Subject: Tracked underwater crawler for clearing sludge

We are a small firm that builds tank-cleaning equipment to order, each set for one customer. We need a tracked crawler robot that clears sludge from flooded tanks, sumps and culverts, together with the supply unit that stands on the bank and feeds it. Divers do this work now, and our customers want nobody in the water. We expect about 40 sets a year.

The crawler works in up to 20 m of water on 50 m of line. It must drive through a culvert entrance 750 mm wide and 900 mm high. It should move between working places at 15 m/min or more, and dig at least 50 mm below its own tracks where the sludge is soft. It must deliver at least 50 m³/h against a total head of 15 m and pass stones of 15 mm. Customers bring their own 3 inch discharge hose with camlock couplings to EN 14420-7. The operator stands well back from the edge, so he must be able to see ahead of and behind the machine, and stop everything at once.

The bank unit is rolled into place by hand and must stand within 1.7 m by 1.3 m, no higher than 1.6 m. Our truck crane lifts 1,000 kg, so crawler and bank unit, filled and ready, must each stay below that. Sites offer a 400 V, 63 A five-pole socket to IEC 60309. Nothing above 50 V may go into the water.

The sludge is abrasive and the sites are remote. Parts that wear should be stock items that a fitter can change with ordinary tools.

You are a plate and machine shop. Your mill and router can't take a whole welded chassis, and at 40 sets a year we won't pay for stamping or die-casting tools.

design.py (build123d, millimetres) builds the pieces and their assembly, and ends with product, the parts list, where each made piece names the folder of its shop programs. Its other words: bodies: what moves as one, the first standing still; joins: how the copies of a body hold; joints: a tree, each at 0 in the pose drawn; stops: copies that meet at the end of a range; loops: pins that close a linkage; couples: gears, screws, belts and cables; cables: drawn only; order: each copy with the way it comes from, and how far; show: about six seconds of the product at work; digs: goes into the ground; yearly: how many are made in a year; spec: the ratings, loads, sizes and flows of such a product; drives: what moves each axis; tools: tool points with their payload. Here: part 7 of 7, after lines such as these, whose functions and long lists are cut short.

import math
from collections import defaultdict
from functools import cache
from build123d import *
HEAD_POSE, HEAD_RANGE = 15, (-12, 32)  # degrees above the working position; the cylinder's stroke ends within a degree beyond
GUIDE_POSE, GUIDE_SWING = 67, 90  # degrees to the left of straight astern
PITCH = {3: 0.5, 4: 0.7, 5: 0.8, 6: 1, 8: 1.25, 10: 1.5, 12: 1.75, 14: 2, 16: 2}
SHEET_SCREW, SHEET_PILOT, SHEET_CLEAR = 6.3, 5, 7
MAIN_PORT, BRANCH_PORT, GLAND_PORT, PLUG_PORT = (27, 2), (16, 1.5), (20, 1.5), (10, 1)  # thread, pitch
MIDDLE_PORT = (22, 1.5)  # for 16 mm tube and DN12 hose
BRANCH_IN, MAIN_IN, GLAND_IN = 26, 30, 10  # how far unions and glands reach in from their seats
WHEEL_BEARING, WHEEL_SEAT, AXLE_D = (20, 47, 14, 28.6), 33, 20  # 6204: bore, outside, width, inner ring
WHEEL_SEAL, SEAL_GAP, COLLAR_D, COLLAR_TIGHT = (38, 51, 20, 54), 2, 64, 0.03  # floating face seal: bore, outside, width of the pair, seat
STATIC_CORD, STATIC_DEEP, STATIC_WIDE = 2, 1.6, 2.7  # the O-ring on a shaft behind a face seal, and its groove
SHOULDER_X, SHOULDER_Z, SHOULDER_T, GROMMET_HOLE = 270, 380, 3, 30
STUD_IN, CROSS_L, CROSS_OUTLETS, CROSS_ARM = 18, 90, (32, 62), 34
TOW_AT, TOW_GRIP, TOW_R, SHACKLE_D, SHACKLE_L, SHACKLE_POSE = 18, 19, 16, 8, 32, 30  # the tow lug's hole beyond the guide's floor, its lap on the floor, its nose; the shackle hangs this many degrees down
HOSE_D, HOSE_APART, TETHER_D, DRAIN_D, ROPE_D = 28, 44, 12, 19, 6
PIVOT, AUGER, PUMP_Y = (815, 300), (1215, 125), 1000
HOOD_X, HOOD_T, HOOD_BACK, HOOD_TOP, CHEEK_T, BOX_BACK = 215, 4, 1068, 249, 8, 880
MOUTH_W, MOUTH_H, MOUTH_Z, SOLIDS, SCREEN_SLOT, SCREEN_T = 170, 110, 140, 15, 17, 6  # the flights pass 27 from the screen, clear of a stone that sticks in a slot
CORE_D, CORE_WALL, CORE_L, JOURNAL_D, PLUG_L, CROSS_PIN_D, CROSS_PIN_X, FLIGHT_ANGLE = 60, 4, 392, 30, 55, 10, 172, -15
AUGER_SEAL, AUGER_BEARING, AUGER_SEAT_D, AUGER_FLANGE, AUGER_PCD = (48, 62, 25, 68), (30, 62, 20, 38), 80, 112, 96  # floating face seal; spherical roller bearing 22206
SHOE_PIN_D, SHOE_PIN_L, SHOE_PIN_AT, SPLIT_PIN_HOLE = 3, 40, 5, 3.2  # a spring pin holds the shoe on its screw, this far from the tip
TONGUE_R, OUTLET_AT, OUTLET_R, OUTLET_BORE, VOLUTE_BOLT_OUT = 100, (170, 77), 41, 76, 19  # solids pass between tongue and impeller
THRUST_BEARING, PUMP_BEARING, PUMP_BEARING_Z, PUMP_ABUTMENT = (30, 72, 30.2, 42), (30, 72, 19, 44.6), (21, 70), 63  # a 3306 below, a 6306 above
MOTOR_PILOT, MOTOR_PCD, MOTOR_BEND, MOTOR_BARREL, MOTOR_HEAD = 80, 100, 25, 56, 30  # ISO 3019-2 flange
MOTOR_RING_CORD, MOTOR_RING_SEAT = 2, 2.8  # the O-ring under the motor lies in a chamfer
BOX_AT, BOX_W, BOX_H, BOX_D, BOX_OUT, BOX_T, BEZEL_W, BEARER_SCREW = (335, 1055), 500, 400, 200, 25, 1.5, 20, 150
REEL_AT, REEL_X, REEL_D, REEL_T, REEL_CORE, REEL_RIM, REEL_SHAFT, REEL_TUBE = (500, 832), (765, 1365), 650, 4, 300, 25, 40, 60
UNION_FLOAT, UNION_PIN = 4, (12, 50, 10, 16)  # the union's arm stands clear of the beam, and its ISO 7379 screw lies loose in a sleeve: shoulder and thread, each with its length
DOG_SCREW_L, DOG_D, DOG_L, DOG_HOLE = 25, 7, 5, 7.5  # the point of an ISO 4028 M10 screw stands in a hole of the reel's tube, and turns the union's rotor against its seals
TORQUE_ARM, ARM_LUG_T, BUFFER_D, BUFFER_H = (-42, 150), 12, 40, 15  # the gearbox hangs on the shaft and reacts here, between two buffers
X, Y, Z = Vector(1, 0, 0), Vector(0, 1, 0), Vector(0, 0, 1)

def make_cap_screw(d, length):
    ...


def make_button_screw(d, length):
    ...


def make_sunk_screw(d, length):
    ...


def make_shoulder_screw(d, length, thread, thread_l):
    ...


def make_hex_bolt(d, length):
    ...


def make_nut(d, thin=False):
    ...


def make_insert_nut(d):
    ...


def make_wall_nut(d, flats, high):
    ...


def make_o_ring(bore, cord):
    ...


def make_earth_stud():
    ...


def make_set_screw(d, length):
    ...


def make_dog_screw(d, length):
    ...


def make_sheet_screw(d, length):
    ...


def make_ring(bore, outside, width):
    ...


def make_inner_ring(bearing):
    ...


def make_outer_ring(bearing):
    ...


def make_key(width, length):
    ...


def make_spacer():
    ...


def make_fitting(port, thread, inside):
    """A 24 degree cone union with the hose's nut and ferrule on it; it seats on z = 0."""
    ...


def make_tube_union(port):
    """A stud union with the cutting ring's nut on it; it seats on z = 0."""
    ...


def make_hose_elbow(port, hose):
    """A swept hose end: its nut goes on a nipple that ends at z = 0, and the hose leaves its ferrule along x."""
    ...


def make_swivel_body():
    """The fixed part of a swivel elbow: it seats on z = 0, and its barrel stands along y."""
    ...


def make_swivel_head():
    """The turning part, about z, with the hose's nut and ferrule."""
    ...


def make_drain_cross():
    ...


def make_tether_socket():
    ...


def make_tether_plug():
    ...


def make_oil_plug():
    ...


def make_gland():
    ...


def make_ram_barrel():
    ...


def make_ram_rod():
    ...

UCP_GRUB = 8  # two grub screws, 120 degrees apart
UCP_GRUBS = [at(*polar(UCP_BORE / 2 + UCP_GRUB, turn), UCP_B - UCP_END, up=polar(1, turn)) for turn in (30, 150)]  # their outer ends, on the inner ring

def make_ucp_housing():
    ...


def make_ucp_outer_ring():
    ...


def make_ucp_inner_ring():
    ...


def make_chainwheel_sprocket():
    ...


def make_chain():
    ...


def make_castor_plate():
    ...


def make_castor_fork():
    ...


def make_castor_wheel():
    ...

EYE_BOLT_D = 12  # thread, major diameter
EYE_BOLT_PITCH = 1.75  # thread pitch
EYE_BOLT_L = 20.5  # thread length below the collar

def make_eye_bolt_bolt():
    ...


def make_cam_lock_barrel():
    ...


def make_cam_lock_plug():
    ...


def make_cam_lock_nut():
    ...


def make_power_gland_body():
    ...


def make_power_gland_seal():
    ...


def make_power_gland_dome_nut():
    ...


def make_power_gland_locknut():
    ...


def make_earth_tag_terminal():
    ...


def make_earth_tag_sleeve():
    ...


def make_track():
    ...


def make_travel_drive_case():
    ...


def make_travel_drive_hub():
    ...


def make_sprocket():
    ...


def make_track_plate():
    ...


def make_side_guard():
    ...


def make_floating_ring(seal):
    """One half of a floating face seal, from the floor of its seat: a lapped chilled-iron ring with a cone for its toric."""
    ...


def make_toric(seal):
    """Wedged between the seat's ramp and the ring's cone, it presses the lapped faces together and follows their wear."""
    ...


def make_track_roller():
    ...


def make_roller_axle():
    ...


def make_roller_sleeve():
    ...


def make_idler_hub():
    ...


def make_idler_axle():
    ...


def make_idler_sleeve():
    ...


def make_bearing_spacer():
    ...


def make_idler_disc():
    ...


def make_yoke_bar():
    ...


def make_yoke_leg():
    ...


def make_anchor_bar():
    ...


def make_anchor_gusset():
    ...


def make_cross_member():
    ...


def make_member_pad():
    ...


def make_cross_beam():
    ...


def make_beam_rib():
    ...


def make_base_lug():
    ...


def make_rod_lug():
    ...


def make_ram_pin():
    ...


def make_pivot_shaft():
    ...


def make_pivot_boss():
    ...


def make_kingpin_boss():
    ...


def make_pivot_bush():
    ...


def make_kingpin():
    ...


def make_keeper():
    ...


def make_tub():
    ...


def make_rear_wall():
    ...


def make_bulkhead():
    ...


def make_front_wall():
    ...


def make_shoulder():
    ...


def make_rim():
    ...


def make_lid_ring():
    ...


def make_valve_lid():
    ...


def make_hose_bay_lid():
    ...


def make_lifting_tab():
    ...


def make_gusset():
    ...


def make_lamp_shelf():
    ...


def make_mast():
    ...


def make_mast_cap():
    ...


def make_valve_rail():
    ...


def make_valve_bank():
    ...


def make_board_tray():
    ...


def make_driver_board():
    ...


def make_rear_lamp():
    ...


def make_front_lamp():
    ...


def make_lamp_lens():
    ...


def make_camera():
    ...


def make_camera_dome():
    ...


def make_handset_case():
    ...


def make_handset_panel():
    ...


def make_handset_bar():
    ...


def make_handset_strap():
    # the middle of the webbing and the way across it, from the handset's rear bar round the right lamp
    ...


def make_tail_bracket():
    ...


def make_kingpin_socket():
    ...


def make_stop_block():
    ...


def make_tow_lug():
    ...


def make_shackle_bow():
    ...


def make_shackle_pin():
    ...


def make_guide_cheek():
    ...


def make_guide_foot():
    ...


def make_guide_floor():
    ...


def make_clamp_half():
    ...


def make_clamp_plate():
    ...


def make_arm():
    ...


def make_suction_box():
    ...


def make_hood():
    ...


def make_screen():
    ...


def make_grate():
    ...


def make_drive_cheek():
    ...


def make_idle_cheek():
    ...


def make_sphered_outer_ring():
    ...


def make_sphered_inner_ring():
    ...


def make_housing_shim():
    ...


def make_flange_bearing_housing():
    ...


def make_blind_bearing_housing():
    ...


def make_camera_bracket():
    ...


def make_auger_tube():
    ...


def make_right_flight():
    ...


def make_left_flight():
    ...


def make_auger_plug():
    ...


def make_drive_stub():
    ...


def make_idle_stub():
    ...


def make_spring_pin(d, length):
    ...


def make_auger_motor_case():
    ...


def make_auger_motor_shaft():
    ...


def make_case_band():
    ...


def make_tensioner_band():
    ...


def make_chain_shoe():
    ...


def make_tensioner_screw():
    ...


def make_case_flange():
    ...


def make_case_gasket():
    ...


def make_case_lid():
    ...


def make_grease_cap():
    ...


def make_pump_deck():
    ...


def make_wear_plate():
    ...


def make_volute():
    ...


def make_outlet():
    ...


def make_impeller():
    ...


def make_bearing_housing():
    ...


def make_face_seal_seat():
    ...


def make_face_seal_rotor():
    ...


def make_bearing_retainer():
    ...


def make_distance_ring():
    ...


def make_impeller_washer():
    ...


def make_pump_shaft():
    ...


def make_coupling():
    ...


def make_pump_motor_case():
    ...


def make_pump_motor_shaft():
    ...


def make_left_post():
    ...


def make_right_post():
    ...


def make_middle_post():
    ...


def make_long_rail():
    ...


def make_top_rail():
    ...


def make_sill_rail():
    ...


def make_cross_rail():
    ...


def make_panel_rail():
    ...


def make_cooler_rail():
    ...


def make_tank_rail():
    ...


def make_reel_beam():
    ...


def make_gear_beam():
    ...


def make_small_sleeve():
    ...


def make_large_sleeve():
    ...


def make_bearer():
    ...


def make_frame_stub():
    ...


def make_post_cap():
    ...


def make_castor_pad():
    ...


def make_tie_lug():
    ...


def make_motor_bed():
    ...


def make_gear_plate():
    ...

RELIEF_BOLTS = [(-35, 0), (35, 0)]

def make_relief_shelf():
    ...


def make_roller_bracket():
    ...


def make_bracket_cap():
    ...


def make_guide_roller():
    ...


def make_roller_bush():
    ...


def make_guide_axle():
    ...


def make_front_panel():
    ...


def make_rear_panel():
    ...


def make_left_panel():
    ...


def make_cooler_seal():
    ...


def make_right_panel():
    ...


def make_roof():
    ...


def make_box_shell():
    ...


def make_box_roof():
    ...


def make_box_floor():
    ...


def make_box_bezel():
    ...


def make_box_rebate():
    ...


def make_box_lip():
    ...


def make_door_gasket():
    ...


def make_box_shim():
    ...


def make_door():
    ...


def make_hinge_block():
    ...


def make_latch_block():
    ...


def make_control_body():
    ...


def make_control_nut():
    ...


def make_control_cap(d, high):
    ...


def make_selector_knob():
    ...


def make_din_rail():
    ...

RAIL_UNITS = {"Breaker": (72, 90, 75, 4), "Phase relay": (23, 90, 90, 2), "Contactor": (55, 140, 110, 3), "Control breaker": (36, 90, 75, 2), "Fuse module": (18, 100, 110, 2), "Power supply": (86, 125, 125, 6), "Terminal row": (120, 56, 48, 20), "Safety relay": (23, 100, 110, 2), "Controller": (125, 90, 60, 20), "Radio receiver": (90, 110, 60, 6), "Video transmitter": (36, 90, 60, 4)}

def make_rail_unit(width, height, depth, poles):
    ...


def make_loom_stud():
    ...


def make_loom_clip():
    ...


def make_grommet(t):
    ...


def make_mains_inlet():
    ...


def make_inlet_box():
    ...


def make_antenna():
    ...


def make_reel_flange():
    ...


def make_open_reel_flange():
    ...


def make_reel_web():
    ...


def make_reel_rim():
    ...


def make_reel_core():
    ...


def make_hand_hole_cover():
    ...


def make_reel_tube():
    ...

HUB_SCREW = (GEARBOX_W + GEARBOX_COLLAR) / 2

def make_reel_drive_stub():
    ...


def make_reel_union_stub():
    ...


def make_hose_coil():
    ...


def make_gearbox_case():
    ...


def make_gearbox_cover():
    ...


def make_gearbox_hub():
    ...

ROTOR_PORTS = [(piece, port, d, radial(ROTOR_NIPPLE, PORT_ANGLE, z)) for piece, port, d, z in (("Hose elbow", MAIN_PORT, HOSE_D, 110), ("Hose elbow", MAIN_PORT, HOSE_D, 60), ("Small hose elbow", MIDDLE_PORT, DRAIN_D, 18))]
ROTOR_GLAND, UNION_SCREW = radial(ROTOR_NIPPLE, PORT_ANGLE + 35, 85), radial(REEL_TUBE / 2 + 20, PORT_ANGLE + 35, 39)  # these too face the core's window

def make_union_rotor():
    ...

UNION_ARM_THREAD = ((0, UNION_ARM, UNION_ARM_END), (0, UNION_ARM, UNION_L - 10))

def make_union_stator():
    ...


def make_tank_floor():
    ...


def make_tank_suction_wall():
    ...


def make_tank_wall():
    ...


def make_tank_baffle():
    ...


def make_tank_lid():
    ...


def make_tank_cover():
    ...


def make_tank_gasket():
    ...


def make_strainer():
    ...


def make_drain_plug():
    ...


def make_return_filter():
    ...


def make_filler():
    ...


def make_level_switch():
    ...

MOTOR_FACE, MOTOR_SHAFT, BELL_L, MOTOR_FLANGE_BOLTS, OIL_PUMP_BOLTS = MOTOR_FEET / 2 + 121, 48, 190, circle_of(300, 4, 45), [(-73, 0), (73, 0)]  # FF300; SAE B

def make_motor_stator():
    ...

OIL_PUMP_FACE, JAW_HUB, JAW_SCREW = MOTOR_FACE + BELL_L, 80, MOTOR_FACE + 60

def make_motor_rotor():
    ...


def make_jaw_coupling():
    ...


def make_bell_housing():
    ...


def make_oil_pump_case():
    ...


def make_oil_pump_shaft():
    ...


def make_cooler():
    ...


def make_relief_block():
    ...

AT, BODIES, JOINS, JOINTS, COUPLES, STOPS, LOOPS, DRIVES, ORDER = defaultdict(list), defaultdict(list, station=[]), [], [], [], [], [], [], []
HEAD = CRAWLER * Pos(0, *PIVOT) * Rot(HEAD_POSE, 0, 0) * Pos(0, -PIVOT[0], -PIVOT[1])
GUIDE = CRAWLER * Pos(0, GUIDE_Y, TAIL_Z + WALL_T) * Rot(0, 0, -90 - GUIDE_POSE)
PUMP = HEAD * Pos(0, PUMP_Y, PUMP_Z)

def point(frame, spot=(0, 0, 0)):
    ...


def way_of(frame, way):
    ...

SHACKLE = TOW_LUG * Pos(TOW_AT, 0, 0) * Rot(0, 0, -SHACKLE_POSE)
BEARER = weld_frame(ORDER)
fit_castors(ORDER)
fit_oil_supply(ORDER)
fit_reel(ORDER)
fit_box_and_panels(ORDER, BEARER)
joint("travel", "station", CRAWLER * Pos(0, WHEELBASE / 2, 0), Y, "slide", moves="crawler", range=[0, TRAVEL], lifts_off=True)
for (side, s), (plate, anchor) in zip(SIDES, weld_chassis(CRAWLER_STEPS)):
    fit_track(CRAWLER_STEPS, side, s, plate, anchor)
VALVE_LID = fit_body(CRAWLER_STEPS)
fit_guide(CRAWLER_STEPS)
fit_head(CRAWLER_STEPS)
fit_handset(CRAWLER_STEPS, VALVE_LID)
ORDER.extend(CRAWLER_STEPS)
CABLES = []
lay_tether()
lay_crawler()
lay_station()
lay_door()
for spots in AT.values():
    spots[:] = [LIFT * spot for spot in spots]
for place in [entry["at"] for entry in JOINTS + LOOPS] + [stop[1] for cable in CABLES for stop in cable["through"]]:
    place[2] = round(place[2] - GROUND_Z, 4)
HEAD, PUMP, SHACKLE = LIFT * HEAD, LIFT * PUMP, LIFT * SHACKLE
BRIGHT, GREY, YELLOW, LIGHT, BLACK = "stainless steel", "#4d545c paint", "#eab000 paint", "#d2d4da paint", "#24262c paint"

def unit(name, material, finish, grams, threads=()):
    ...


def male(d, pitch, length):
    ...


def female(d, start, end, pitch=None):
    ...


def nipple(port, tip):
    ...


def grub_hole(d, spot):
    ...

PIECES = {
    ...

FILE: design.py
    "Cylinder rod": unit("hydraulic cylinder 40/25 x 100, eye ends for 20 mm pins, 180 bar", "steel, hard chromed", "chrome", 1279),
    "Castor plate": unit("heavy swivel castor with brake, 200 x 50 PU, plate 135 x 110, 400 kg", "zinc steel", "zinc steel", 800),
    "Castor fork": unit("heavy swivel castor with brake, 200 x 50 PU, plate 135 x 110, 400 kg", "steel", "black paint", 1400),
    "Castor wheel": unit("heavy swivel castor with brake, 200 x 50 PU, plate 135 x 110, 400 kg", "polyurethane on iron", "black plastic", 4600),
    "Lifting eye": unit("eye bolt M12 grade 8, sizes of DIN580, 2000 kg, 750 kg from the side, zinc-plated", "forged alloy steel", "zinc steel", 180, [male(EYE_BOLT_D, EYE_BOLT_PITCH, EYE_BOLT_L)]),
    "Shackle bow": unit("D shackle 8 mm with socket pin, stainless, 600 kg working load", "stainless steel 316", BRIGHT, 52, [female(SHACKLE_D, (0, 0, -SHACKLE_D), (0, 0, -2 * SHACKLE_D))]),
    "Shackle pin": unit("D shackle 8 mm with socket pin, stainless, 600 kg working load", "stainless steel 316", BRIGHT, 15, [{**male(SHACKLE_D, PITCH[SHACKLE_D], 2 * SHACKLE_D), "from": [0, 0, -SHACKLE_D]}]),
    "Suction strainer": unit("suction strainer 125 um, G1 1/4, that screws into its weld flange from outside", "mild steel S235", "zinc steel", 600),
    "Return filter": unit("tank-top return filter 10 um with clogging switch", "aluminium", "aluminium", 1100),
    "Filler breather": unit("filler breather with basket, dipstick and splash hood", "steel", "chrome", 300),
    "Level switch": unit("oil level and temperature switch 24 V, M20 x 1.5", "brass", "brass", 140, [male(*GLAND_PORT, 10)]),
    "Motor stator": unit("IEC induction motor 180L B35, 22 kW, 1470 rpm, 400 V", "cast iron", "#3d5f86 paint", 178000),
    "Motor rotor": unit("IEC induction motor 180L B35, 22 kW, 1470 rpm, 400 V", "steel", "bright steel", 3100),
    "Jaw coupling": unit("jaw coupling 42/55, bores 48 and 25, keyed", "steel", "blackened steel", 3400, [female(8, (0, JAW_HUB / 2, JAW_SCREW), (0, MOTOR_SHAFT / 2, JAW_SCREW))]),
    "Bell housing": unit("bell housing 350 mm, IEC FF300 to SAE B", "aluminium", "aluminium", 5200, [female(12, (*p, OIL_PUMP_FACE), (*p, OIL_PUMP_FACE - 20)) for p in OIL_PUMP_BOLTS]),
    "Oil pump case": unit("hydraulic gear pump 45 cm3, 210 bar, SAE B flange, 25 mm keyed shaft", "cast iron", "black paint", 11500),
    "Oil pump shaft": unit("hydraulic gear pump 45 cm3, 210 bar, SAE B flange, 25 mm keyed shaft", "steel", "bright steel", 505),
    "Relief block": unit("hydraulic relief block, 160 bar, with unloading valve, reel valve behind a pressure-compensated 5.5 l/min flow regulator, three coils 24 V 0.8 A, and gauge", "steel", "black paint", 7500, [female(8, (*p, 0), (*p, 18)) for p in RELIEF_BOLTS]),
    "Oil cooler": unit("oil cooler 20 kW with bypass valve and guarded fan 24 V 150 W", "aluminium", "black paint", 18000),
    "Rotary union rotor": unit("through-bore rotary union, bore 60, 2 oil passages DN19 210 bar and a drain passage, with 8-way slip ring 10 A", "steel", "black paint", 11300,
                               [female(10, point(UNION_SCREW), point(UNION_SCREW, (0, 0, -20))), *(nipple(port, tip) for _, port, _, tip in ROTOR_PORTS)]),
    "Rotary union stator": unit("through-bore rotary union, bore 60, 2 oil passages DN19 210 bar and a drain passage, with 8-way slip ring 10 A", "steel", "black paint", 7500, [female(UNION_PIN[2], *UNION_ARM_THREAD)]),
    "Pillow block housing": unit("pillow block UCP208 with two grub screws", "cast iron", "dark grey paint", 1380),
    "Pillow block outer ring": unit("pillow block UCP208 with two grub screws", "bearing steel 100Cr6", "bright steel", 341),
    "Pillow block inner ring": unit("pillow block UCP208 with two grub screws", "bearing steel 100Cr6", "bright steel", 279, [grub_hole(UCP_GRUB, spot) for spot in UCP_GRUBS]),
    "Reel drive case": unit("hydraulic geared motor: orbital 32 cm3, bevel gearbox 16:1, holding valve, hollow shaft 40, torque arm", "cast iron", "#5c6066 paint", 21000),
    "Reel drive hub": unit("hydraulic geared motor: orbital 32 cm3, bevel gearbox 16:1, holding valve, hollow shaft 40, torque arm", "steel", "bright steel", 1500, [female(8, (0, 30, HUB_SCREW), (0, REEL_SHAFT / 2, HUB_SCREW))]),
    "Reel drive cover": unit("hydraulic geared motor: orbital 32 cm3, bevel gearbox 16:1, holding valve, hollow shaft 40, torque arm", "aluminium", "aluminium", 450),
    "Torque buffer": unit("torque arm buffer 40 x 15, bore 10.5, polyurethane 90 Shore A", "polyurethane", "black plastic", 21),
    "Hose coil": unit("hydraulic hose bundle, 50 m: two DN19 hoses, 160 bar working, 640 bar burst, 120 mm bend radius, a DN12 drain hose, a cable and a 6 mm wire rope", "rubber", "#1d1b20 rubber", 78000),
    "Shoulder grommet": unit("rubber grommet for a 30 mm hole in 3 mm sheet, bore 22", "rubber", "black rubber", 3),
    "DIN rail": unit("DIN rail 35 x 7.5", "zinc steel", "zinc steel", 145),
    "Breaker": unit("circuit breaker with earth-leakage trip, 4 poles, 400 V 63 A, curve D", "PC V0", "white plastic", 480),
    "Phase relay": unit("phase sequence relay 400 V", "PC V0", "light grey plastic", 120),
    "Contactor": unit("contactor 400 V 50 A with overload relay, 24 V coil", "PC V0", "dark grey plastic", 1100),
    "Control breaker": unit("circuit breaker, 2 poles, 400 V 6 A", "PC V0", "white plastic", 230),
    "Fuse module": unit("electronic fuse module 24 V, three channels of 8 A", "PC V0", "grey plastic", 120),
    "Power supply": unit("DIN rail power supply 400 V to 24 V, 480 W", "PC V0", "grey plastic", 1500),
    "Terminal row": unit("row of 20 rail terminals, two-level 4 mm2, with earth terminals 10 mm2", "PC V0", "grey plastic", 380),
    "Safety relay": unit("safety relay 24 V for the stop circuit", "PC V0", "yellow plastic", 190),
    "Radio receiver": unit("radio receiver 24 V with RS-485 output, stop contacts and antenna socket", "PC V0", "black plastic", 450),
    "Controller": unit("compact PLC 24 V, 16 inputs, 10 relay outputs 10 A, two RS-485 ports", "PC V0", "grey plastic", 420),
    "Video transmitter": unit("video transmitter 5.8 GHz, 24 V, two twisted-pair inputs, antenna socket", "PC V0", "black plastic", 150),
    "Antenna": unit("dual-band puck antenna 2.4 and 5.8 GHz, IP67, stud M20, twin lead", "ASA", "black plastic", 130, [male(*GLAND_PORT, GLAND_IN)]),
    "Signal lamp body": unit("signal lamp 22 mm, LED, 24 V", "PA6", "#9a9aac plastic", 35, [male(22, 1.5, 14)]),
    "Signal lamp nut": unit("signal lamp 22 mm, LED, 24 V", "PA6", "black plastic", 3, [female(22, (0, 0, 0), (0, 0, 5), 1.5)]),
    "Red lens": unit("signal lamp 22 mm, LED, 24 V", "PC", "#c8283c plastic", 4),
    "Blue lens": unit("signal lamp 22 mm, LED, 24 V", "PC", "#1898a0 plastic", 4),
    "Green lens": unit("signal lamp 22 mm, LED, 24 V", "PC", "#14805a plastic", 4),
    "Selector body": unit("selector switch 22 mm, 3 positions, 2 NO", "PA6", "#9a9aac plastic", 35, [male(22, 1.5, 14)]),
    "Selector nut": unit("selector switch 22 mm, 3 positions, 2 NO", "PA6", "black plastic", 3, [female(22, (0, 0, 0), (0, 0, 5), 1.5)]),
    "Selector knob": unit("selector switch 22 mm, 3 positions, 2 NO", "PC", "#22242c plastic", 4),
    "Push button body": unit("push button 22 mm, momentary, 1 NO 1 NC", "PA6", "#9a9aac plastic", 35, [male(22, 1.5, 14)]),
    "Push button nut": unit("push button 22 mm, momentary, 1 NO 1 NC", "PA6", "black plastic", 3, [female(22, (0, 0, 0), (0, 0, 5), 1.5)]),
    "Green button": unit("push button 22 mm, momentary, 1 NO 1 NC", "PC", "#14805a plastic", 4),
    "Red button": unit("push button 22 mm, momentary, 1 NO 1 NC", "PC", "#c8283c plastic", 4),
    "Stop button body": unit("emergency stop button 22 mm, 30 mm head, 2 NC", "PA6", "#9a9aac plastic", 35, [male(22, 1.5, 14)]),
    "Stop button nut": unit("emergency stop button 22 mm, 30 mm head, 2 NC", "PA6", "black plastic", 3, [female(22, (0, 0, 0), (0, 0, 5), 1.5)]),
    "Stop mushroom": unit("emergency stop button 22 mm, 30 mm head, 2 NC", "PC", "#c8283c plastic", 4),
    "Lock barrel": unit("sealed cam lock IP65 on an oblong plate, for 1.5 mm sheet doors, 19 mm barrel, 27 mm cam", "zinc", "#eceef2 paint", 85, [male(19, 1, 16)]),
    "Lock nut": unit("sealed cam lock IP65 on an oblong plate, for 1.5 mm sheet doors, 19 mm barrel, 27 mm cam", "zinc steel", "zinc steel", 3.2, [female(19, (0, 0, -BOX_T), (0, 0, -BOX_T - 3), 1)]),
    "Lock plug": unit("sealed cam lock IP65 on an oblong plate, for 1.5 mm sheet doors, 19 mm barrel, 27 mm cam", "zinc", "chrome", 22.5),
}

if __name__ == "__main__":
    assembly = Compound(children=[
        *[spot * make_tub() for spot in AT["Tub"]],  # Tub
        *[spot * make_valve_rail() for spot in AT["Valve rail"]],  # Valve rail
        *[spot * make_bulkhead() for spot in AT["Bulkhead"]],  # Bulkhead
        *[spot * make_rear_wall() for spot in AT["Rear wall"]],  # Rear wall
        *[spot * make_track_plate() for spot in AT["Track plate"]],  # Track plate
        *[spot * make_member_pad() for spot in AT["Member pad"]],  # Member pad
        *[spot * make_cross_beam() for spot in AT["Cross beam"]],  # Cross beam
        *[spot * make_beam_rib() for spot in AT["Beam rib"]],  # Beam rib
        *[spot * make_base_lug() for spot in AT["Base lug"]],  # Base lug
        *[spot * make_front_wall() for spot in AT["Front wall"]],  # Front wall
        *[spot * make_shoulder() for spot in AT["Shoulder"]],  # Shoulder
        *[spot * make_rim() for spot in AT["Rim"]],  # Rim
        *[spot * make_lifting_tab() for spot in AT["Lifting tab"]],  # Lifting tab
        *[spot * make_gusset() for spot in AT["Gusset"]],  # Gusset
        *[spot * make_lamp_shelf() for spot in AT["Lamp shelf"]],  # Lamp shelf
        *[spot * make_mast() for spot in AT["Mast"]],  # Mast
        *[spot * make_mast_cap() for spot in AT["Mast cap"]],  # Mast cap
        *[spot * make_tail_bracket() for spot in AT["Tail bracket"]],  # Tail bracket
        *[spot * make_kingpin_socket() for spot in AT["Kingpin socket"]],  # Kingpin socket
        *[spot * make_stop_block() for spot in AT["Stop block"]],  # Stop block
        *[spot * make_cross_member() for spot in AT["Cross member"]],  # Cross member
        *[spot * make_side_guard() for spot in AT["Side guard"]],  # Side guard
        *[spot * make_track_roller() for spot in AT["Track roller"]],  # Track roller
        *[spot * make_roller_sleeve() for spot in AT["Roller sleeve"]],  # Roller sleeve
        *[spot * make_idler_hub() for spot in AT["Idler hub"]],  # Idler hub
        *[spot * make_idler_disc() for spot in AT["Idler disc"]],  # Idler disc
        *[spot * make_idler_sleeve() for spot in AT["Idler sleeve"]],  # Idler sleeve
        *[spot * make_bearing_spacer() for spot in AT["Bearing spacer"]],  # Bearing spacer
        *[spot * make_yoke_bar() for spot in AT["Yoke bar"]],  # Yoke bar
        *[spot * make_yoke_leg() for spot in AT["Yoke leg"]],  # Yoke leg
        *[spot * make_anchor_bar() for spot in AT["Anchor bar"]],  # Anchor bar
        *[spot * make_anchor_gusset() for spot in AT["Anchor gusset"]],  # Anchor gusset
        *[spot * make_board_tray() for spot in AT["Board tray"]],  # Board tray
        *[spot * make_valve_lid() for spot in AT["Valve lid"]],  # Valve lid
        *[spot * make_hose_bay_lid() for spot in AT["Hose bay lid"]],  # Hose bay lid
        *[spot * make_guide_foot() for spot in AT["Guide foot"]],  # Guide foot
        *[spot * make_guide_cheek() for spot in AT["Guide cheek"]],  # Guide cheek
        *[spot * make_guide_floor() for spot in AT["Guide floor"]],  # Guide floor
        *[spot * make_tow_lug() for spot in AT["Tow lug"]],  # Tow lug
        *[spot * make_clamp_plate() for spot in AT["Clamp plate"]],  # Clamp plate
        *[spot * make_pivot_boss() for spot in AT["Pivot boss"]],  # Pivot boss
        *[spot * make_kingpin_boss() for spot in AT["Kingpin boss"]],  # Kingpin boss
        *[spot * make_keeper() for spot in AT["Keeper"]],  # Keeper
        *[spot * make_hood() for spot in AT["Hood"]],  # Hood
        *[spot * make_suction_box() for spot in AT["Suction box"]],  # Suction box
        *[spot * make_arm() for spot in AT["Arm"]],  # Arm
        *[spot * make_rod_lug() for spot in AT["Rod lug"]],  # Rod lug
        *[spot * make_pump_deck() for spot in AT["Pump deck"]],  # Pump deck
        *[spot * make_drive_cheek() for spot in AT["Drive cheek"]],  # Drive cheek
        *[spot * make_idle_cheek() for spot in AT["Idle cheek"]],  # Idle cheek
        *[spot * make_grate() for spot in AT["Grate"]],  # Grate
        *[spot * make_camera_bracket() for spot in AT["Camera bracket"]],  # Camera bracket
        *[spot * make_screen() for spot in AT["Screen"]],  # Screen
        *[spot * make_auger_tube() for spot in AT["Auger tube"]],  # Auger tube
        *[spot * make_auger_plug() for spot in AT["Auger plug"]],  # Auger plug
        *[spot * make_left_flight() for spot in AT["Left-hand flight"]],  # Left-hand flight
        *[spot * make_right_flight() for spot in AT["Right-hand flight"]],  # Right-hand flight
        *[spot * make_case_lid() for spot in AT["Case lid"]],  # Case lid
        *[spot * make_case_band() for spot in AT["Case band"]],  # Case band
        *[spot * make_tensioner_band() for spot in AT["Tensioner band"]],  # Tensioner band
        *[spot * make_case_flange() for spot in AT["Case flange"]],  # Case flange
        *[spot * make_case_gasket() for spot in AT["Case gasket"]],  # Case gasket
        *[spot * make_chain_shoe() for spot in AT["Chain shoe"]],  # Chain shoe
        *[spot * make_flange_bearing_housing() for spot in AT["Flange bearing housing"]],  # Flange bearing housing
        *[spot * make_blind_bearing_housing() for spot in AT["Blind bearing housing"]],  # Blind bearing housing
        *[spot * make_housing_shim() for spot in AT["Housing shim"]],  # Housing shim
        *[spot * make_volute() for spot in AT["Volute"]],  # Volute
        *[spot * make_impeller() for spot in AT["Impeller"]],  # Impeller
        *[spot * make_impeller_washer() for spot in AT["Impeller washer"]],  # Impeller washer
        *[spot * make_coupling() for spot in AT["Coupling"]],  # Coupling
        *[spot * make_roller_axle() for spot in AT["Roller axle"]],  # Roller axle
        *[spot * make_idler_axle() for spot in AT["Idler axle"]],  # Idler axle
        *[spot * make_kingpin() for spot in AT["Kingpin"]],  # Kingpin
        *[spot * make_drive_stub() for spot in AT["Drive stub"]],  # Drive stub
        *[spot * make_idle_stub() for spot in AT["Idle stub"]],  # Idle stub
        *[spot * make_pump_shaft() for spot in AT["Pump shaft"]],  # Pump shaft
        *[spot * make_pivot_shaft() for spot in AT["Pivot shaft"]],  # Pivot shaft
        *[spot * make_ram_pin() for spot in AT["Cylinder pin"]],  # Cylinder pin
        *[spot * make_sprocket() for spot in AT["Sprocket"]],  # Sprocket
        *[spot * make_wear_plate() for spot in AT["Wear plate"]],  # Wear plate
        *[spot * make_bearing_housing() for spot in AT["Bearing housing"]],  # Bearing housing
        *[spot * make_bearing_retainer() for spot in AT["Bearing retainer"]],  # Bearing retainer
        *[spot * make_distance_ring() for spot in AT["Distance ring"]],  # Distance ring
        *[spot * make_pivot_bush() for spot in AT["Pivot bush"]],  # Pivot bush
        *[spot * make_clamp_half() for spot in AT["Clamp half"]],  # Clamp half
        *[spot * make_roller_bush() for spot in AT["Roller bush"]],  # Roller bush
        *[spot * make_driver_board() for spot in AT["Driver board"]],  # Driver board
        *[spot * make_left_post() for spot in AT["Left post"]],  # Left post
        *[spot * make_right_post() for spot in AT["Right post"]],  # Right post
        *[spot * make_middle_post() for spot in AT["Middle post"]],  # Middle post
        *[spot * make_long_rail() for spot in AT["Long rail"]],  # Long rail
        *[spot * make_top_rail() for spot in AT["Top rail"]],  # Top rail
        *[spot * make_sill_rail() for spot in AT["Sill rail"]],  # Sill rail
        *[spot * make_cross_rail() for spot in AT["Cross rail"]],  # Cross rail
        *[spot * make_panel_rail() for spot in AT["Panel rail"]],  # Panel rail
        *[spot * make_cooler_rail() for spot in AT["Cooler rail"]],  # Cooler rail
        *[spot * make_tank_rail() for spot in AT["Tank rail"]],  # Tank rail
        *[spot * make_reel_beam() for spot in AT["Reel beam"]],  # Reel beam
        *[spot * make_gear_beam() for spot in AT["Gear beam"]],  # Gear beam
        *[spot * make_bearer() for spot in AT["Bearer"]],  # Bearer
        *[spot * make_frame_stub() for spot in AT["Frame stub"]],  # Frame stub
        *[spot * make_post_cap() for spot in AT["Post cap"]],  # Post cap
        *[spot * make_castor_pad() for spot in AT["Castor pad"]],  # Castor pad
        *[spot * make_tie_lug() for spot in AT["Tie lug"]],  # Tie lug
        *[spot * make_motor_bed() for spot in AT["Motor bed"]],  # Motor bed
        *[spot * make_gear_plate() for spot in AT["Gear plate"]],  # Gear plate
        *[spot * make_small_sleeve() for spot in AT["Small sleeve"]],  # Small sleeve
        *[spot * make_large_sleeve() for spot in AT["Large sleeve"]],  # Large sleeve
        *[spot * make_relief_shelf() for spot in AT["Relief shelf"]],  # Relief shelf
        *[spot * make_roller_bracket() for spot in AT["Roller bracket"]],  # Roller bracket
        *[spot * make_bracket_cap() for spot in AT["Bracket cap"]],  # Bracket cap
        *[spot * make_guide_roller() for spot in AT["Guide roller"]],  # Guide roller
        *[spot * make_guide_axle() for spot in AT["Guide axle"]],  # Guide axle
        *[spot * make_tank_floor() for spot in AT["Tank floor"]],  # Tank floor
        *[spot * make_tank_suction_wall() for spot in AT["Tank suction wall"]],  # Tank suction wall
        *[spot * make_tank_wall() for spot in AT["Tank wall"]],  # Tank wall
        *[spot * make_tank_baffle() for spot in AT["Tank baffle"]],  # Tank baffle
        *[spot * make_tank_lid() for spot in AT["Tank lid"]],  # Tank lid
        *[spot * make_tank_cover() for spot in AT["Tank cover"]],  # Tank cover
        *[spot * make_tank_gasket() for spot in AT["Tank gasket"]],  # Tank gasket
        *[spot * make_front_panel() for spot in AT["Front panel"]],  # Front panel
        *[spot * make_rear_panel() for spot in AT["Rear panel"]],  # Rear panel
        *[spot * make_left_panel() for spot in AT["Left panel"]],  # Left panel
        *[spot * make_right_panel() for spot in AT["Right panel"]],  # Right panel
        *[spot * make_roof() for spot in AT["Roof"]],  # Roof
        *[spot * make_box_shell() for spot in AT["Box shell"]],  # Box shell
        *[spot * make_box_floor() for spot in AT["Box floor"]],  # Box floor
        *[spot * make_box_roof() for spot in AT["Box roof"]],  # Box roof
        *[spot * make_box_bezel() for spot in AT["Box bezel"]],  # Box bezel
        *[spot * make_box_rebate() for spot in AT["Box rebate"]],  # Box rebate
        *[spot * make_box_lip() for spot in AT["Box lip"]],  # Box lip
        *[spot * make_box_shim() for spot in AT["Box shim"]],  # Box shim
        *[spot * make_door() for spot in AT["Door"]],  # Door
        *[spot * make_door_gasket() for spot in AT["Door gasket"]],  # Door gasket
        *[spot * make_cooler_seal() for spot in AT["Cooler seal"]],  # Cooler seal
        *[spot * make_hinge_block() for spot in AT["Hinge block"]],  # Hinge block
        *[spot * make_latch_block() for spot in AT["Latch block"]],  # Latch block
        *[spot * make_reel_tube() for spot in AT["Reel tube"]],  # Reel tube
        *[spot * make_reel_flange() for spot in AT["Reel flange"]],  # Reel flange
        *[spot * make_open_reel_flange() for spot in AT["Open reel flange"]],  # Open reel flange
        *[spot * make_reel_web() for spot in AT["Reel web"]],  # Reel web
        *[spot * make_reel_core() for spot in AT["Reel core"]],  # Reel core
        *[spot * make_hand_hole_cover() for spot in AT["Hand hole cover"]],  # Hand hole cover
        *[spot * make_reel_rim() for spot in AT["Reel rim"]],  # Reel rim
        *[spot * make_reel_drive_stub() for spot in AT["Reel drive stub"]],  # Reel drive stub
        *[spot * make_reel_union_stub() for spot in AT["Reel union stub"]],  # Reel union stub
        *[spot * make_cap_screw(3, 6) for spot in AT["Board screw"]],  # Board screw
        *[spot * make_cap_screw(10, 20) for spot in AT["Drive screw"]],  # Drive screw
        *[spot * make_cap_screw(10, 30) for spot in AT["Sprocket screw"]],  # Sprocket screw
        *[spot * make_cap_screw(10, 25) for spot in AT["Axle screw"]],  # Axle screw
        *[spot * make_cap_screw(10, 20) for spot in AT["Keeper screw"]],  # Keeper screw
        *[spot * make_cap_screw(8, 25) for spot in AT["Valve screw"]],  # Valve screw
        *[spot * make_cap_screw(6, 12) for spot in AT["Tray screw"]],  # Tray screw
        *[spot * make_cap_screw(8, 90) for spot in AT["Clamp screw"]],  # Clamp screw
        *[spot * make_cap_screw(8, 16) for spot in AT["Screw M8x16"]],  # Screw M8x16
        *[spot * make_cap_screw(8, 20) for spot in AT["Screw M8x20"]],  # Screw M8x20
        *[spot * make_cap_screw(8, 25) for spot in AT["Screw M8x25"]],  # Screw M8x25
        *[spot * make_cap_screw(12, 20) for spot in AT["Screw M12x20"]],  # Screw M12x20
        *[spot * make_cap_screw(12, 30) for spot in AT["Screw M12x30"]],  # Screw M12x30
        *[spot * make_shoulder_screw(*UNION_PIN) for spot in AT["Torque arm screw"]],  # Torque arm screw
        *[spot * make_button_screw(10, 20) for spot in AT["Guard screw"]],  # Guard screw
        *[spot * make_cap_screw(6, 16) for spot in AT["Case screw"]],  # Case screw
        *[spot * make_button_screw(6, 16) for spot in AT["Screen screw"]],  # Screen screw
        *[spot * make_button_screw(6, 30) for spot in AT["Hinge screw"]],  # Hinge screw
        *[spot * make_sunk_screw(6, 20) for spot in AT["Lid screw"]],  # Lid screw
        *[spot * make_sunk_screw(4, 8) for spot in AT["Cover screw"]],  # Cover screw
        *[spot * make_sunk_screw(8, 20) for spot in AT["Yoke screw"]],  # Yoke screw
        *[spot * make_hex_bolt(16, 120) for spot in AT["Adjuster screw"]],  # Adjuster screw
        *[spot * make_tensioner_screw() for spot in AT["Tensioner screw"]],  # Tensioner screw
        *[spot * make_hex_bolt(8, 30) for spot in AT["Bolt M8x30"]],  # Bolt M8x30
        *[spot * make_hex_bolt(10, 60) for spot in AT["Tank bolt"]],  # Tank bolt
        *[spot * make_hex_bolt(10, 70) for spot in AT["Buffer bolt"]],  # Buffer bolt
        *[spot * make_hex_bolt(16, 60) for spot in AT["Bell bolt"]],  # Bell bolt
        *[spot * make_hex_bolt(12, 45) for spot in AT["Motor bolt"]],  # Motor bolt
        *[spot * make_hex_bolt(14, 50) for spot in AT["Pillow bolt"]],  # Pillow bolt
        *[spot * make_hex_bolt(14, 80) for spot in AT["Beam bolt"]],  # Beam bolt
        *[spot * make_nut(16) for spot in AT["Thrust nut"]],  # Thrust nut
        *[spot * make_nut(12) for spot in AT["Lamp nut"]],  # Lamp nut
        *[spot * make_nut(12) for spot in AT["Tensioner nut"]],  # Tensioner nut
        *[spot * make_nut(6) for spot in AT["Screen nut"]],  # Screen nut
        *[spot * make_insert_nut(6) for spot in AT["Nut M6"]],  # Nut M6
        *[spot * make_insert_nut(10) for spot in AT["Nut M10"]],  # Nut M10
        *[spot * make_insert_nut(12) for spot in AT["Nut M12"]],  # Nut M12
        *[spot * make_insert_nut(14) for spot in AT["Nut M14"]],  # Nut M14
        *[spot * make_nut(16) for spot in AT["Bell nut"]],  # Bell nut
        *[spot * make_nut(16, True) for spot in AT["Branch locknut"]],  # Branch locknut
        *[spot * make_o_ring(MOTOR_PILOT, MOTOR_RING_CORD) for spot in AT["Motor O-ring"]],  # Motor O-ring
        *[spot * make_o_ring(AXLE_D, STATIC_CORD) for spot in AT["Axle O-ring"]],  # Axle O-ring
        *[spot * make_o_ring(JOURNAL_D, STATIC_CORD) for spot in AT["Stub O-ring"]],  # Stub O-ring
        *[spot * make_nut(16, True) for spot in AT["Locknut"]],  # Locknut
        *[spot * make_set_screw(6, 16) for spot in AT["Chain wheel set screw"]],  # Chain wheel set screw
        *[spot * make_set_screw(8, 8) for spot in AT["Grub screw M8"]],  # Grub screw M8
        *[spot * make_nut(8) for spot in AT["Nut M8"]],  # Nut M8
        *[spot * make_nut(10) for spot in AT["Castor nut"]],  # Castor nut
        *[spot * make_dog_screw(10, DOG_SCREW_L) for spot in AT["Union set screw"]],  # Union set screw
        *[spot * make_sheet_screw(SHEET_SCREW, 16) for spot in AT["Panel screw"]],  # Panel screw
        *[spot * make_sheet_screw(4.8, 13) for spot in AT["Rail screw"]],  # Rail screw
        *[spot * make_sheet_screw(4.8, 19) for spot in AT["Inlet screw"]],  # Inlet screw
        *[spot * make_outer_ring(WHEEL_BEARING) for spot in AT["Wheel bearing outer ring"]],  # Wheel bearing outer ring
        *[spot * make_inner_ring(WHEEL_BEARING) for spot in AT["Wheel bearing inner ring"]],  # Wheel bearing inner ring
        *[spot * make_outer_ring(PUMP_BEARING) for spot in AT["Pump bearing outer ring"]],  # Pump bearing outer ring
        *[spot * make_inner_ring(PUMP_BEARING) for spot in AT["Pump bearing inner ring"]],  # Pump bearing inner ring
        *[spot * make_outer_ring(THRUST_BEARING) for spot in AT["Thrust bearing outer ring"]],  # Thrust bearing outer ring
        *[spot * make_inner_ring(THRUST_BEARING) for spot in AT["Thrust bearing inner ring"]],  # Thrust bearing inner ring
        *[spot * make_key(6, 20) for spot in AT["Key 6"]],  # Key 6
        *[spot * make_key(8, 32) for spot in AT["Key 8"]],  # Key 8
        *[spot * make_key(12, 80) for spot in AT["Key 12"]],  # Key 12
        *[spot * make_key(14, 100) for spot in AT["Key 14"]],  # Key 14
        *[spot * make_spring_pin(CROSS_PIN_D, CORE_D) for spot in AT["Spring pin"]],  # Spring pin
        *[spot * make_spring_pin(SHOE_PIN_D, SHOE_PIN_L) for spot in AT["Shoe pin"]],  # Shoe pin
        *[spot * make_mains_inlet() for spot in AT["Mains inlet"]],  # Mains inlet
        *[spot * make_inlet_box() for spot in AT["Inlet box"]],  # Inlet box
        *[spot * make_floating_ring(WHEEL_SEAL) for spot in AT["Wheel seal turning ring"]],  # Wheel seal turning ring
        *[spot * make_floating_ring(WHEEL_SEAL) for spot in AT["Wheel seal standing ring"]],  # Wheel seal standing ring
        *[spot * make_toric(WHEEL_SEAL) for spot in AT["Wheel seal toric"]],  # Wheel seal toric
        *[spot * make_floating_ring(AUGER_SEAL) for spot in AT["Auger seal turning ring"]],  # Auger seal turning ring
        *[spot * make_floating_ring(AUGER_SEAL) for spot in AT["Auger seal standing ring"]],  # Auger seal standing ring
        *[spot * make_toric(AUGER_SEAL) for spot in AT["Auger seal toric"]],  # Auger seal toric
        *[spot * make_face_seal_seat() for spot in AT["Face seal seat"]],  # Face seal seat
        *[spot * make_face_seal_rotor() for spot in AT["Face seal rotor"]],  # Face seal rotor
        *[spot * make_track() for spot in AT["Rubber track"]],  # Rubber track
        *[spot * make_travel_drive_case() for spot in AT["Travel drive case"]],  # Travel drive case
        *[spot * make_travel_drive_hub() for spot in AT["Travel drive hub"]],  # Travel drive hub
        *[spot * make_fitting(BRANCH_PORT, 16, BRANCH_IN) for spot in AT["Branch union"]],  # Branch union

        *[spot * make_fitting(BRANCH_PORT, STUD_IN, STUD_IN) for spot in AT["Stud union"]],  # Stud union
        *[spot * make_drain_cross() for spot in AT["Drain cross"]],  # Drain cross
        *[spot * make_wall_nut(MAIN_PORT[0], 36, 10) for spot in AT["Main locknut"]],  # Main locknut
        *[spot * make_wall_nut(GLAND_PORT[0], 24, 3) for spot in AT["Gland locknut"]],  # Gland locknut
        *[spot * make_nut(12) for spot in AT["Sealing nut"]],  # Sealing nut
        *[spot * make_lid_ring() for spot in AT["Lid O-ring"]],  # Lid O-ring
        *[spot * make_earth_stud() for spot in AT["Earth stud"]],  # Earth stud
        *[spot * make_loom_stud() for spot in AT["Loom stud"]],  # Loom stud
        *[spot * make_loom_clip() for spot in AT["Loom clip"]],  # Loom clip
        *[spot * make_earth_tag_terminal() for spot in AT["Ring terminal"]],  # Ring terminal
        *[spot * make_earth_tag_sleeve() for spot in AT["Ring terminal sleeve"]],  # Ring terminal sleeve
        *[spot * make_power_gland_body() for spot in AT["Power gland body"]],  # Power gland body
        *[spot * make_power_gland_seal() for spot in AT["Power gland seal"]],  # Power gland seal
        *[spot * make_power_gland_dome_nut() for spot in AT["Power gland dome nut"]],  # Power gland dome nut
        *[spot * make_power_gland_locknut() for spot in AT["Power gland locknut"]],  # Power gland locknut
        *[spot * make_drain_plug() for spot in AT["Drain plug"]],  # Drain plug
        *[spot * make_swivel_body() for spot in AT["Main union"]],  # Main union
        *[spot * make_swivel_head() for spot in AT["Main swivel"]],  # Main swivel
        *[spot * make_hose_elbow(MAIN_PORT, HOSE_D) for spot in AT["Hose elbow"]],  # Hose elbow
        *[spot * make_hose_elbow(MIDDLE_PORT, DRAIN_D + 1) for spot in AT["Small hose elbow"]],  # Small hose elbow
        *[spot * make_gland() for spot in AT["Cable gland"]],  # Cable gland
        *[spot * make_tether_socket() for spot in AT["Tether socket"]],  # Tether socket
        *[spot * make_tether_plug() for spot in AT["Tether plug"]],  # Tether plug
        *[spot * make_valve_bank() for spot in AT["Valve bank"]],  # Valve bank
        *[spot * make_tube_union(MIDDLE_PORT) for spot in AT["Supply union"]],  # Supply union
        *[spot * make_tube_union(BRANCH_PORT) for spot in AT["Travel union"]],  # Travel union
        *[spot * make_spacer() for spot in AT["Board spacer"]],  # Board spacer
        *[spot * make_rear_lamp() for spot in AT["Rear lamp"]],  # Rear lamp
        *[spot * make_lamp_lens() for spot in AT["Rear lamp lens"]],  # Rear lamp lens
        *[spot * make_front_lamp() for spot in AT["Front lamp"]],  # Front lamp
        *[spot * make_lamp_lens() for spot in AT["Front lamp lens"]],  # Front lamp lens
        *[spot * make_camera() for spot in AT["Camera"]],  # Camera
        *[spot * make_camera_dome() for spot in AT["Camera dome"]],  # Camera dome
        *[spot * make_handset_case() for spot in AT["Handset case"]],  # Handset case
        *[spot * make_handset_panel() for spot in AT["Handset panel"]],  # Handset panel
        *[spot * make_handset_bar() for spot in AT["Handset bar"]],  # Handset bar
        *[spot * make_handset_strap() for spot in AT["Handset strap"]],  # Handset strap
        *[spot * make_sphered_outer_ring() for spot in AT["Flange bearing outer ring"]],  # Flange bearing outer ring
        *[spot * make_sphered_inner_ring() for spot in AT["Flange bearing inner ring"]],  # Flange bearing inner ring
        *[spot * make_auger_motor_case() for spot in AT["Auger motor case"]],  # Auger motor case
        *[spot * make_auger_motor_shaft() for spot in AT["Auger motor shaft"]],  # Auger motor shaft
        *[spot * make_chainwheel_sprocket() for spot in AT["Chain wheel"]],  # Chain wheel
        *[spot * make_chain() for spot in AT["Chain"]],  # Chain
        *[spot * make_grease_cap() for spot in AT["Grease cap"]],  # Grease cap
        *[spot * make_oil_plug() for spot in AT["Oil plug"]],  # Oil plug
        *[spot * make_outlet() for spot in AT["Outlet adapter"]],  # Outlet adapter
        *[spot * make_pump_motor_case() for spot in AT["Pump motor case"]],  # Pump motor case
        *[spot * make_pump_motor_shaft() for spot in AT["Pump motor shaft"]],  # Pump motor shaft
        *[spot * make_ram_barrel() for spot in AT["Cylinder barrel"]],  # Cylinder barrel
        *[spot * make_ram_rod() for spot in AT["Cylinder rod"]],  # Cylinder rod
        *[spot * make_castor_plate() for spot in AT["Castor plate"]],  # Castor plate
        *[spot * make_castor_fork() for spot in AT["Castor fork"]],  # Castor fork
        *[spot * make_castor_wheel() for spot in AT["Castor wheel"]],  # Castor wheel
        *[spot * make_eye_bolt_bolt() for spot in AT["Lifting eye"]],  # Lifting eye
        *[spot * make_shackle_bow() for spot in AT["Shackle bow"]],  # Shackle bow
        *[spot * make_shackle_pin() for spot in AT["Shackle pin"]],  # Shackle pin
        *[spot * make_strainer() for spot in AT["Suction strainer"]],  # Suction strainer
        *[spot * make_return_filter() for spot in AT["Return filter"]],  # Return filter
        *[spot * make_filler() for spot in AT["Filler breather"]],  # Filler breather
        *[spot * make_level_switch() for spot in AT["Level switch"]],  # Level switch
        *[spot * make_motor_stator() for spot in AT["Motor stator"]],  # Motor stator
        *[spot * make_motor_rotor() for spot in AT["Motor rotor"]],  # Motor rotor
        *[spot * make_jaw_coupling() for spot in AT["Jaw coupling"]],  # Jaw coupling
        *[spot * make_bell_housing() for spot in AT["Bell housing"]],  # Bell housing
        *[spot * make_oil_pump_case() for spot in AT["Oil pump case"]],  # Oil pump case
        *[spot * make_oil_pump_shaft() for spot in AT["Oil pump shaft"]],  # Oil pump shaft
        *[spot * make_relief_block() for spot in AT["Relief block"]],  # Relief block
        *[spot * make_cooler() for spot in AT["Oil cooler"]],  # Oil cooler
        *[spot * make_union_rotor() for spot in AT["Rotary union rotor"]],  # Rotary union rotor
        *[spot * make_union_stator() for spot in AT["Rotary union stator"]],  # Rotary union stator
        *[spot * make_ucp_housing() for spot in AT["Pillow block housing"]],  # Pillow block housing
        *[spot * make_ucp_outer_ring() for spot in AT["Pillow block outer ring"]],  # Pillow block outer ring
        *[spot * make_ucp_inner_ring() for spot in AT["Pillow block inner ring"]],  # Pillow block inner ring
        *[spot * make_gearbox_case() for spot in AT["Reel drive case"]],  # Reel drive case
        *[spot * make_gearbox_hub() for spot in AT["Reel drive hub"]],  # Reel drive hub
        *[spot * make_gearbox_cover() for spot in AT["Reel drive cover"]],  # Reel drive cover
        *[spot * make_ring(10.5, BUFFER_D, BUFFER_H) for spot in AT["Torque buffer"]],  # Torque buffer
        *[spot * make_hose_coil() for spot in AT["Hose coil"]],  # Hose coil
        *[spot * make_grommet(SHOULDER_T) for spot in AT["Shoulder grommet"]],  # Shoulder grommet
        *[spot * make_din_rail() for spot in AT["DIN rail"]],  # DIN rail
        *[spot * make_rail_unit(*RAIL_UNITS["Breaker"]) for spot in AT["Breaker"]],  # Breaker
        *[spot * make_rail_unit(*RAIL_UNITS["Phase relay"]) for spot in AT["Phase relay"]],  # Phase relay
        *[spot * make_rail_unit(*RAIL_UNITS["Contactor"]) for spot in AT["Contactor"]],  # Contactor
        *[spot * make_rail_unit(*RAIL_UNITS["Control breaker"]) for spot in AT["Control breaker"]],  # Control breaker
        *[spot * make_rail_unit(*RAIL_UNITS["Fuse module"]) for spot in AT["Fuse module"]],  # Fuse module
        *[spot * make_rail_unit(*RAIL_UNITS["Power supply"]) for spot in AT["Power supply"]],  # Power supply
        *[spot * make_rail_unit(*RAIL_UNITS["Terminal row"]) for spot in AT["Terminal row"]],  # Terminal row
        *[spot * make_rail_unit(*RAIL_UNITS["Safety relay"]) for spot in AT["Safety relay"]],  # Safety relay
        *[spot * make_rail_unit(*RAIL_UNITS["Radio receiver"]) for spot in AT["Radio receiver"]],  # Radio receiver
        *[spot * make_rail_unit(*RAIL_UNITS["Controller"]) for spot in AT["Controller"]],  # Controller
        *[spot * make_rail_unit(*RAIL_UNITS["Video transmitter"]) for spot in AT["Video transmitter"]],  # Video transmitter
        *[spot * make_antenna() for spot in AT["Antenna"]],  # Antenna
        *[spot * make_control_body() for spot in AT["Signal lamp body"]],  # Signal lamp body
        *[spot * make_control_nut() for spot in AT["Signal lamp nut"]],  # Signal lamp nut
        *[spot * make_control_cap(27, 7) for spot in AT["Red lens"]],  # Red lens
        *[spot * make_control_cap(27, 7) for spot in AT["Blue lens"]],  # Blue lens
        *[spot * make_control_cap(27, 7) for spot in AT["Green lens"]],  # Green lens
        *[spot * make_control_body() for spot in AT["Selector body"]],  # Selector body
        *[spot * make_control_nut() for spot in AT["Selector nut"]],  # Selector nut
        *[spot * make_selector_knob() for spot in AT["Selector knob"]],  # Selector knob
        *[spot * make_control_body() for spot in AT["Push button body"]],  # Push button body
        *[spot * make_control_nut() for spot in AT["Push button nut"]],  # Push button nut
        *[spot * make_control_cap(25, 4) for spot in AT["Green button"]],  # Green button
        *[spot * make_control_cap(25, 4) for spot in AT["Red button"]],  # Red button
        *[spot * make_control_body() for spot in AT["Stop button body"]],  # Stop button body
        *[spot * make_control_nut() for spot in AT["Stop button nut"]],  # Stop button nut
        *[spot * make_control_cap(30, 20) for spot in AT["Stop mushroom"]],  # Stop mushroom
        *[spot * make_cam_lock_barrel() for spot in AT["Lock barrel"]],  # Lock barrel
        *[spot * make_cam_lock_nut() for spot in AT["Lock nut"]],  # Lock nut
        *[spot * make_cam_lock_plug() for spot in AT["Lock plug"]],  # Lock plug
    ])

product = {
    "name": "Tracked underwater sludge crawler robot with hydraulic power station",
    "yearly": 40,
    "pieces": PIECES,
    "bodies": dict(BODIES),
    "joins": JOINS,
    "joints": JOINTS,
    "stops": STOPS,
    "loops": LOOPS,
    "couples": COUPLES,
    "drives": DRIVES,
    "tools": [{"on": "Hood-1", "at": point(HEAD, (0, *AUGER)), "payload_kg": 25}],  # sludge in the hood
    "digs": ["Hood-1", "Drive cheek-1", "Idle cheek-1"],
    "cables": CABLES,
    "order": ORDER,
    "show": [
        {"move": {"motor": 1440, "lift": HEAD_RANGE[1] - HEAD_POSE, "hose guide": GUIDE_POSE / 2, "pressure swivel": 28, "return swivel": 22}, "seconds": 1.2},
        {"move": {"motor": 2880, "lift": -HEAD_POSE, "auger": 360, "impeller": 1440}, "seconds": 1.5},
        {"move": {"motor": 7200, "travel": 720, "left sprocket": 360, "right sprocket": 360, "auger": 2160, "impeller": 7200, "reel": 160, "lower roller": 1650, "hose guide": 10, "pressure swivel": 8, "return swivel": 6}, "seconds": 3, "steady": True},
        {"move": {"motor": 8640, "lift": 0}, "seconds": 1},
    ],
    "spec": {
        "grams": 980000, "volts": 400, "watts": 22000,
        "loads": [{"joint": "left sprocket", "newton_metres": 300}, {"joint": "right sprocket", "newton_metres": 300}, {"joint": "auger", "newton_metres": 250},
                  {"joint": "impeller", "newton_metres": 31}, {"joint": "reel", "newton_metres": 500}, {"joint": "lift", "newton_metres": 1450},
                  {"on": "Tow lug-1", "newtons": 2800, "way": way_of(GUIDE, X), "at": point(SHACKLE)},  # the tracks' grip, against the tether's rope
                  {"in": "Valve lid-1", "bar": 2}, {"in": "Tub-1", "bar": 2}, {"in": "Case lid-1", "bar": 2}, {"in": "Volute-1", "bar": 3}],  # 20 m of water outside; 30 m of head in the pump
        "flows": [{"of": "water", "bar": 3, "in": point(HEAD, (0, HOOD_BACK - 20, MOUTH_Z)), "out": point(PUMP, (*OUTLET_AT, 60)), "bore": SOLIDS}],
    },
}
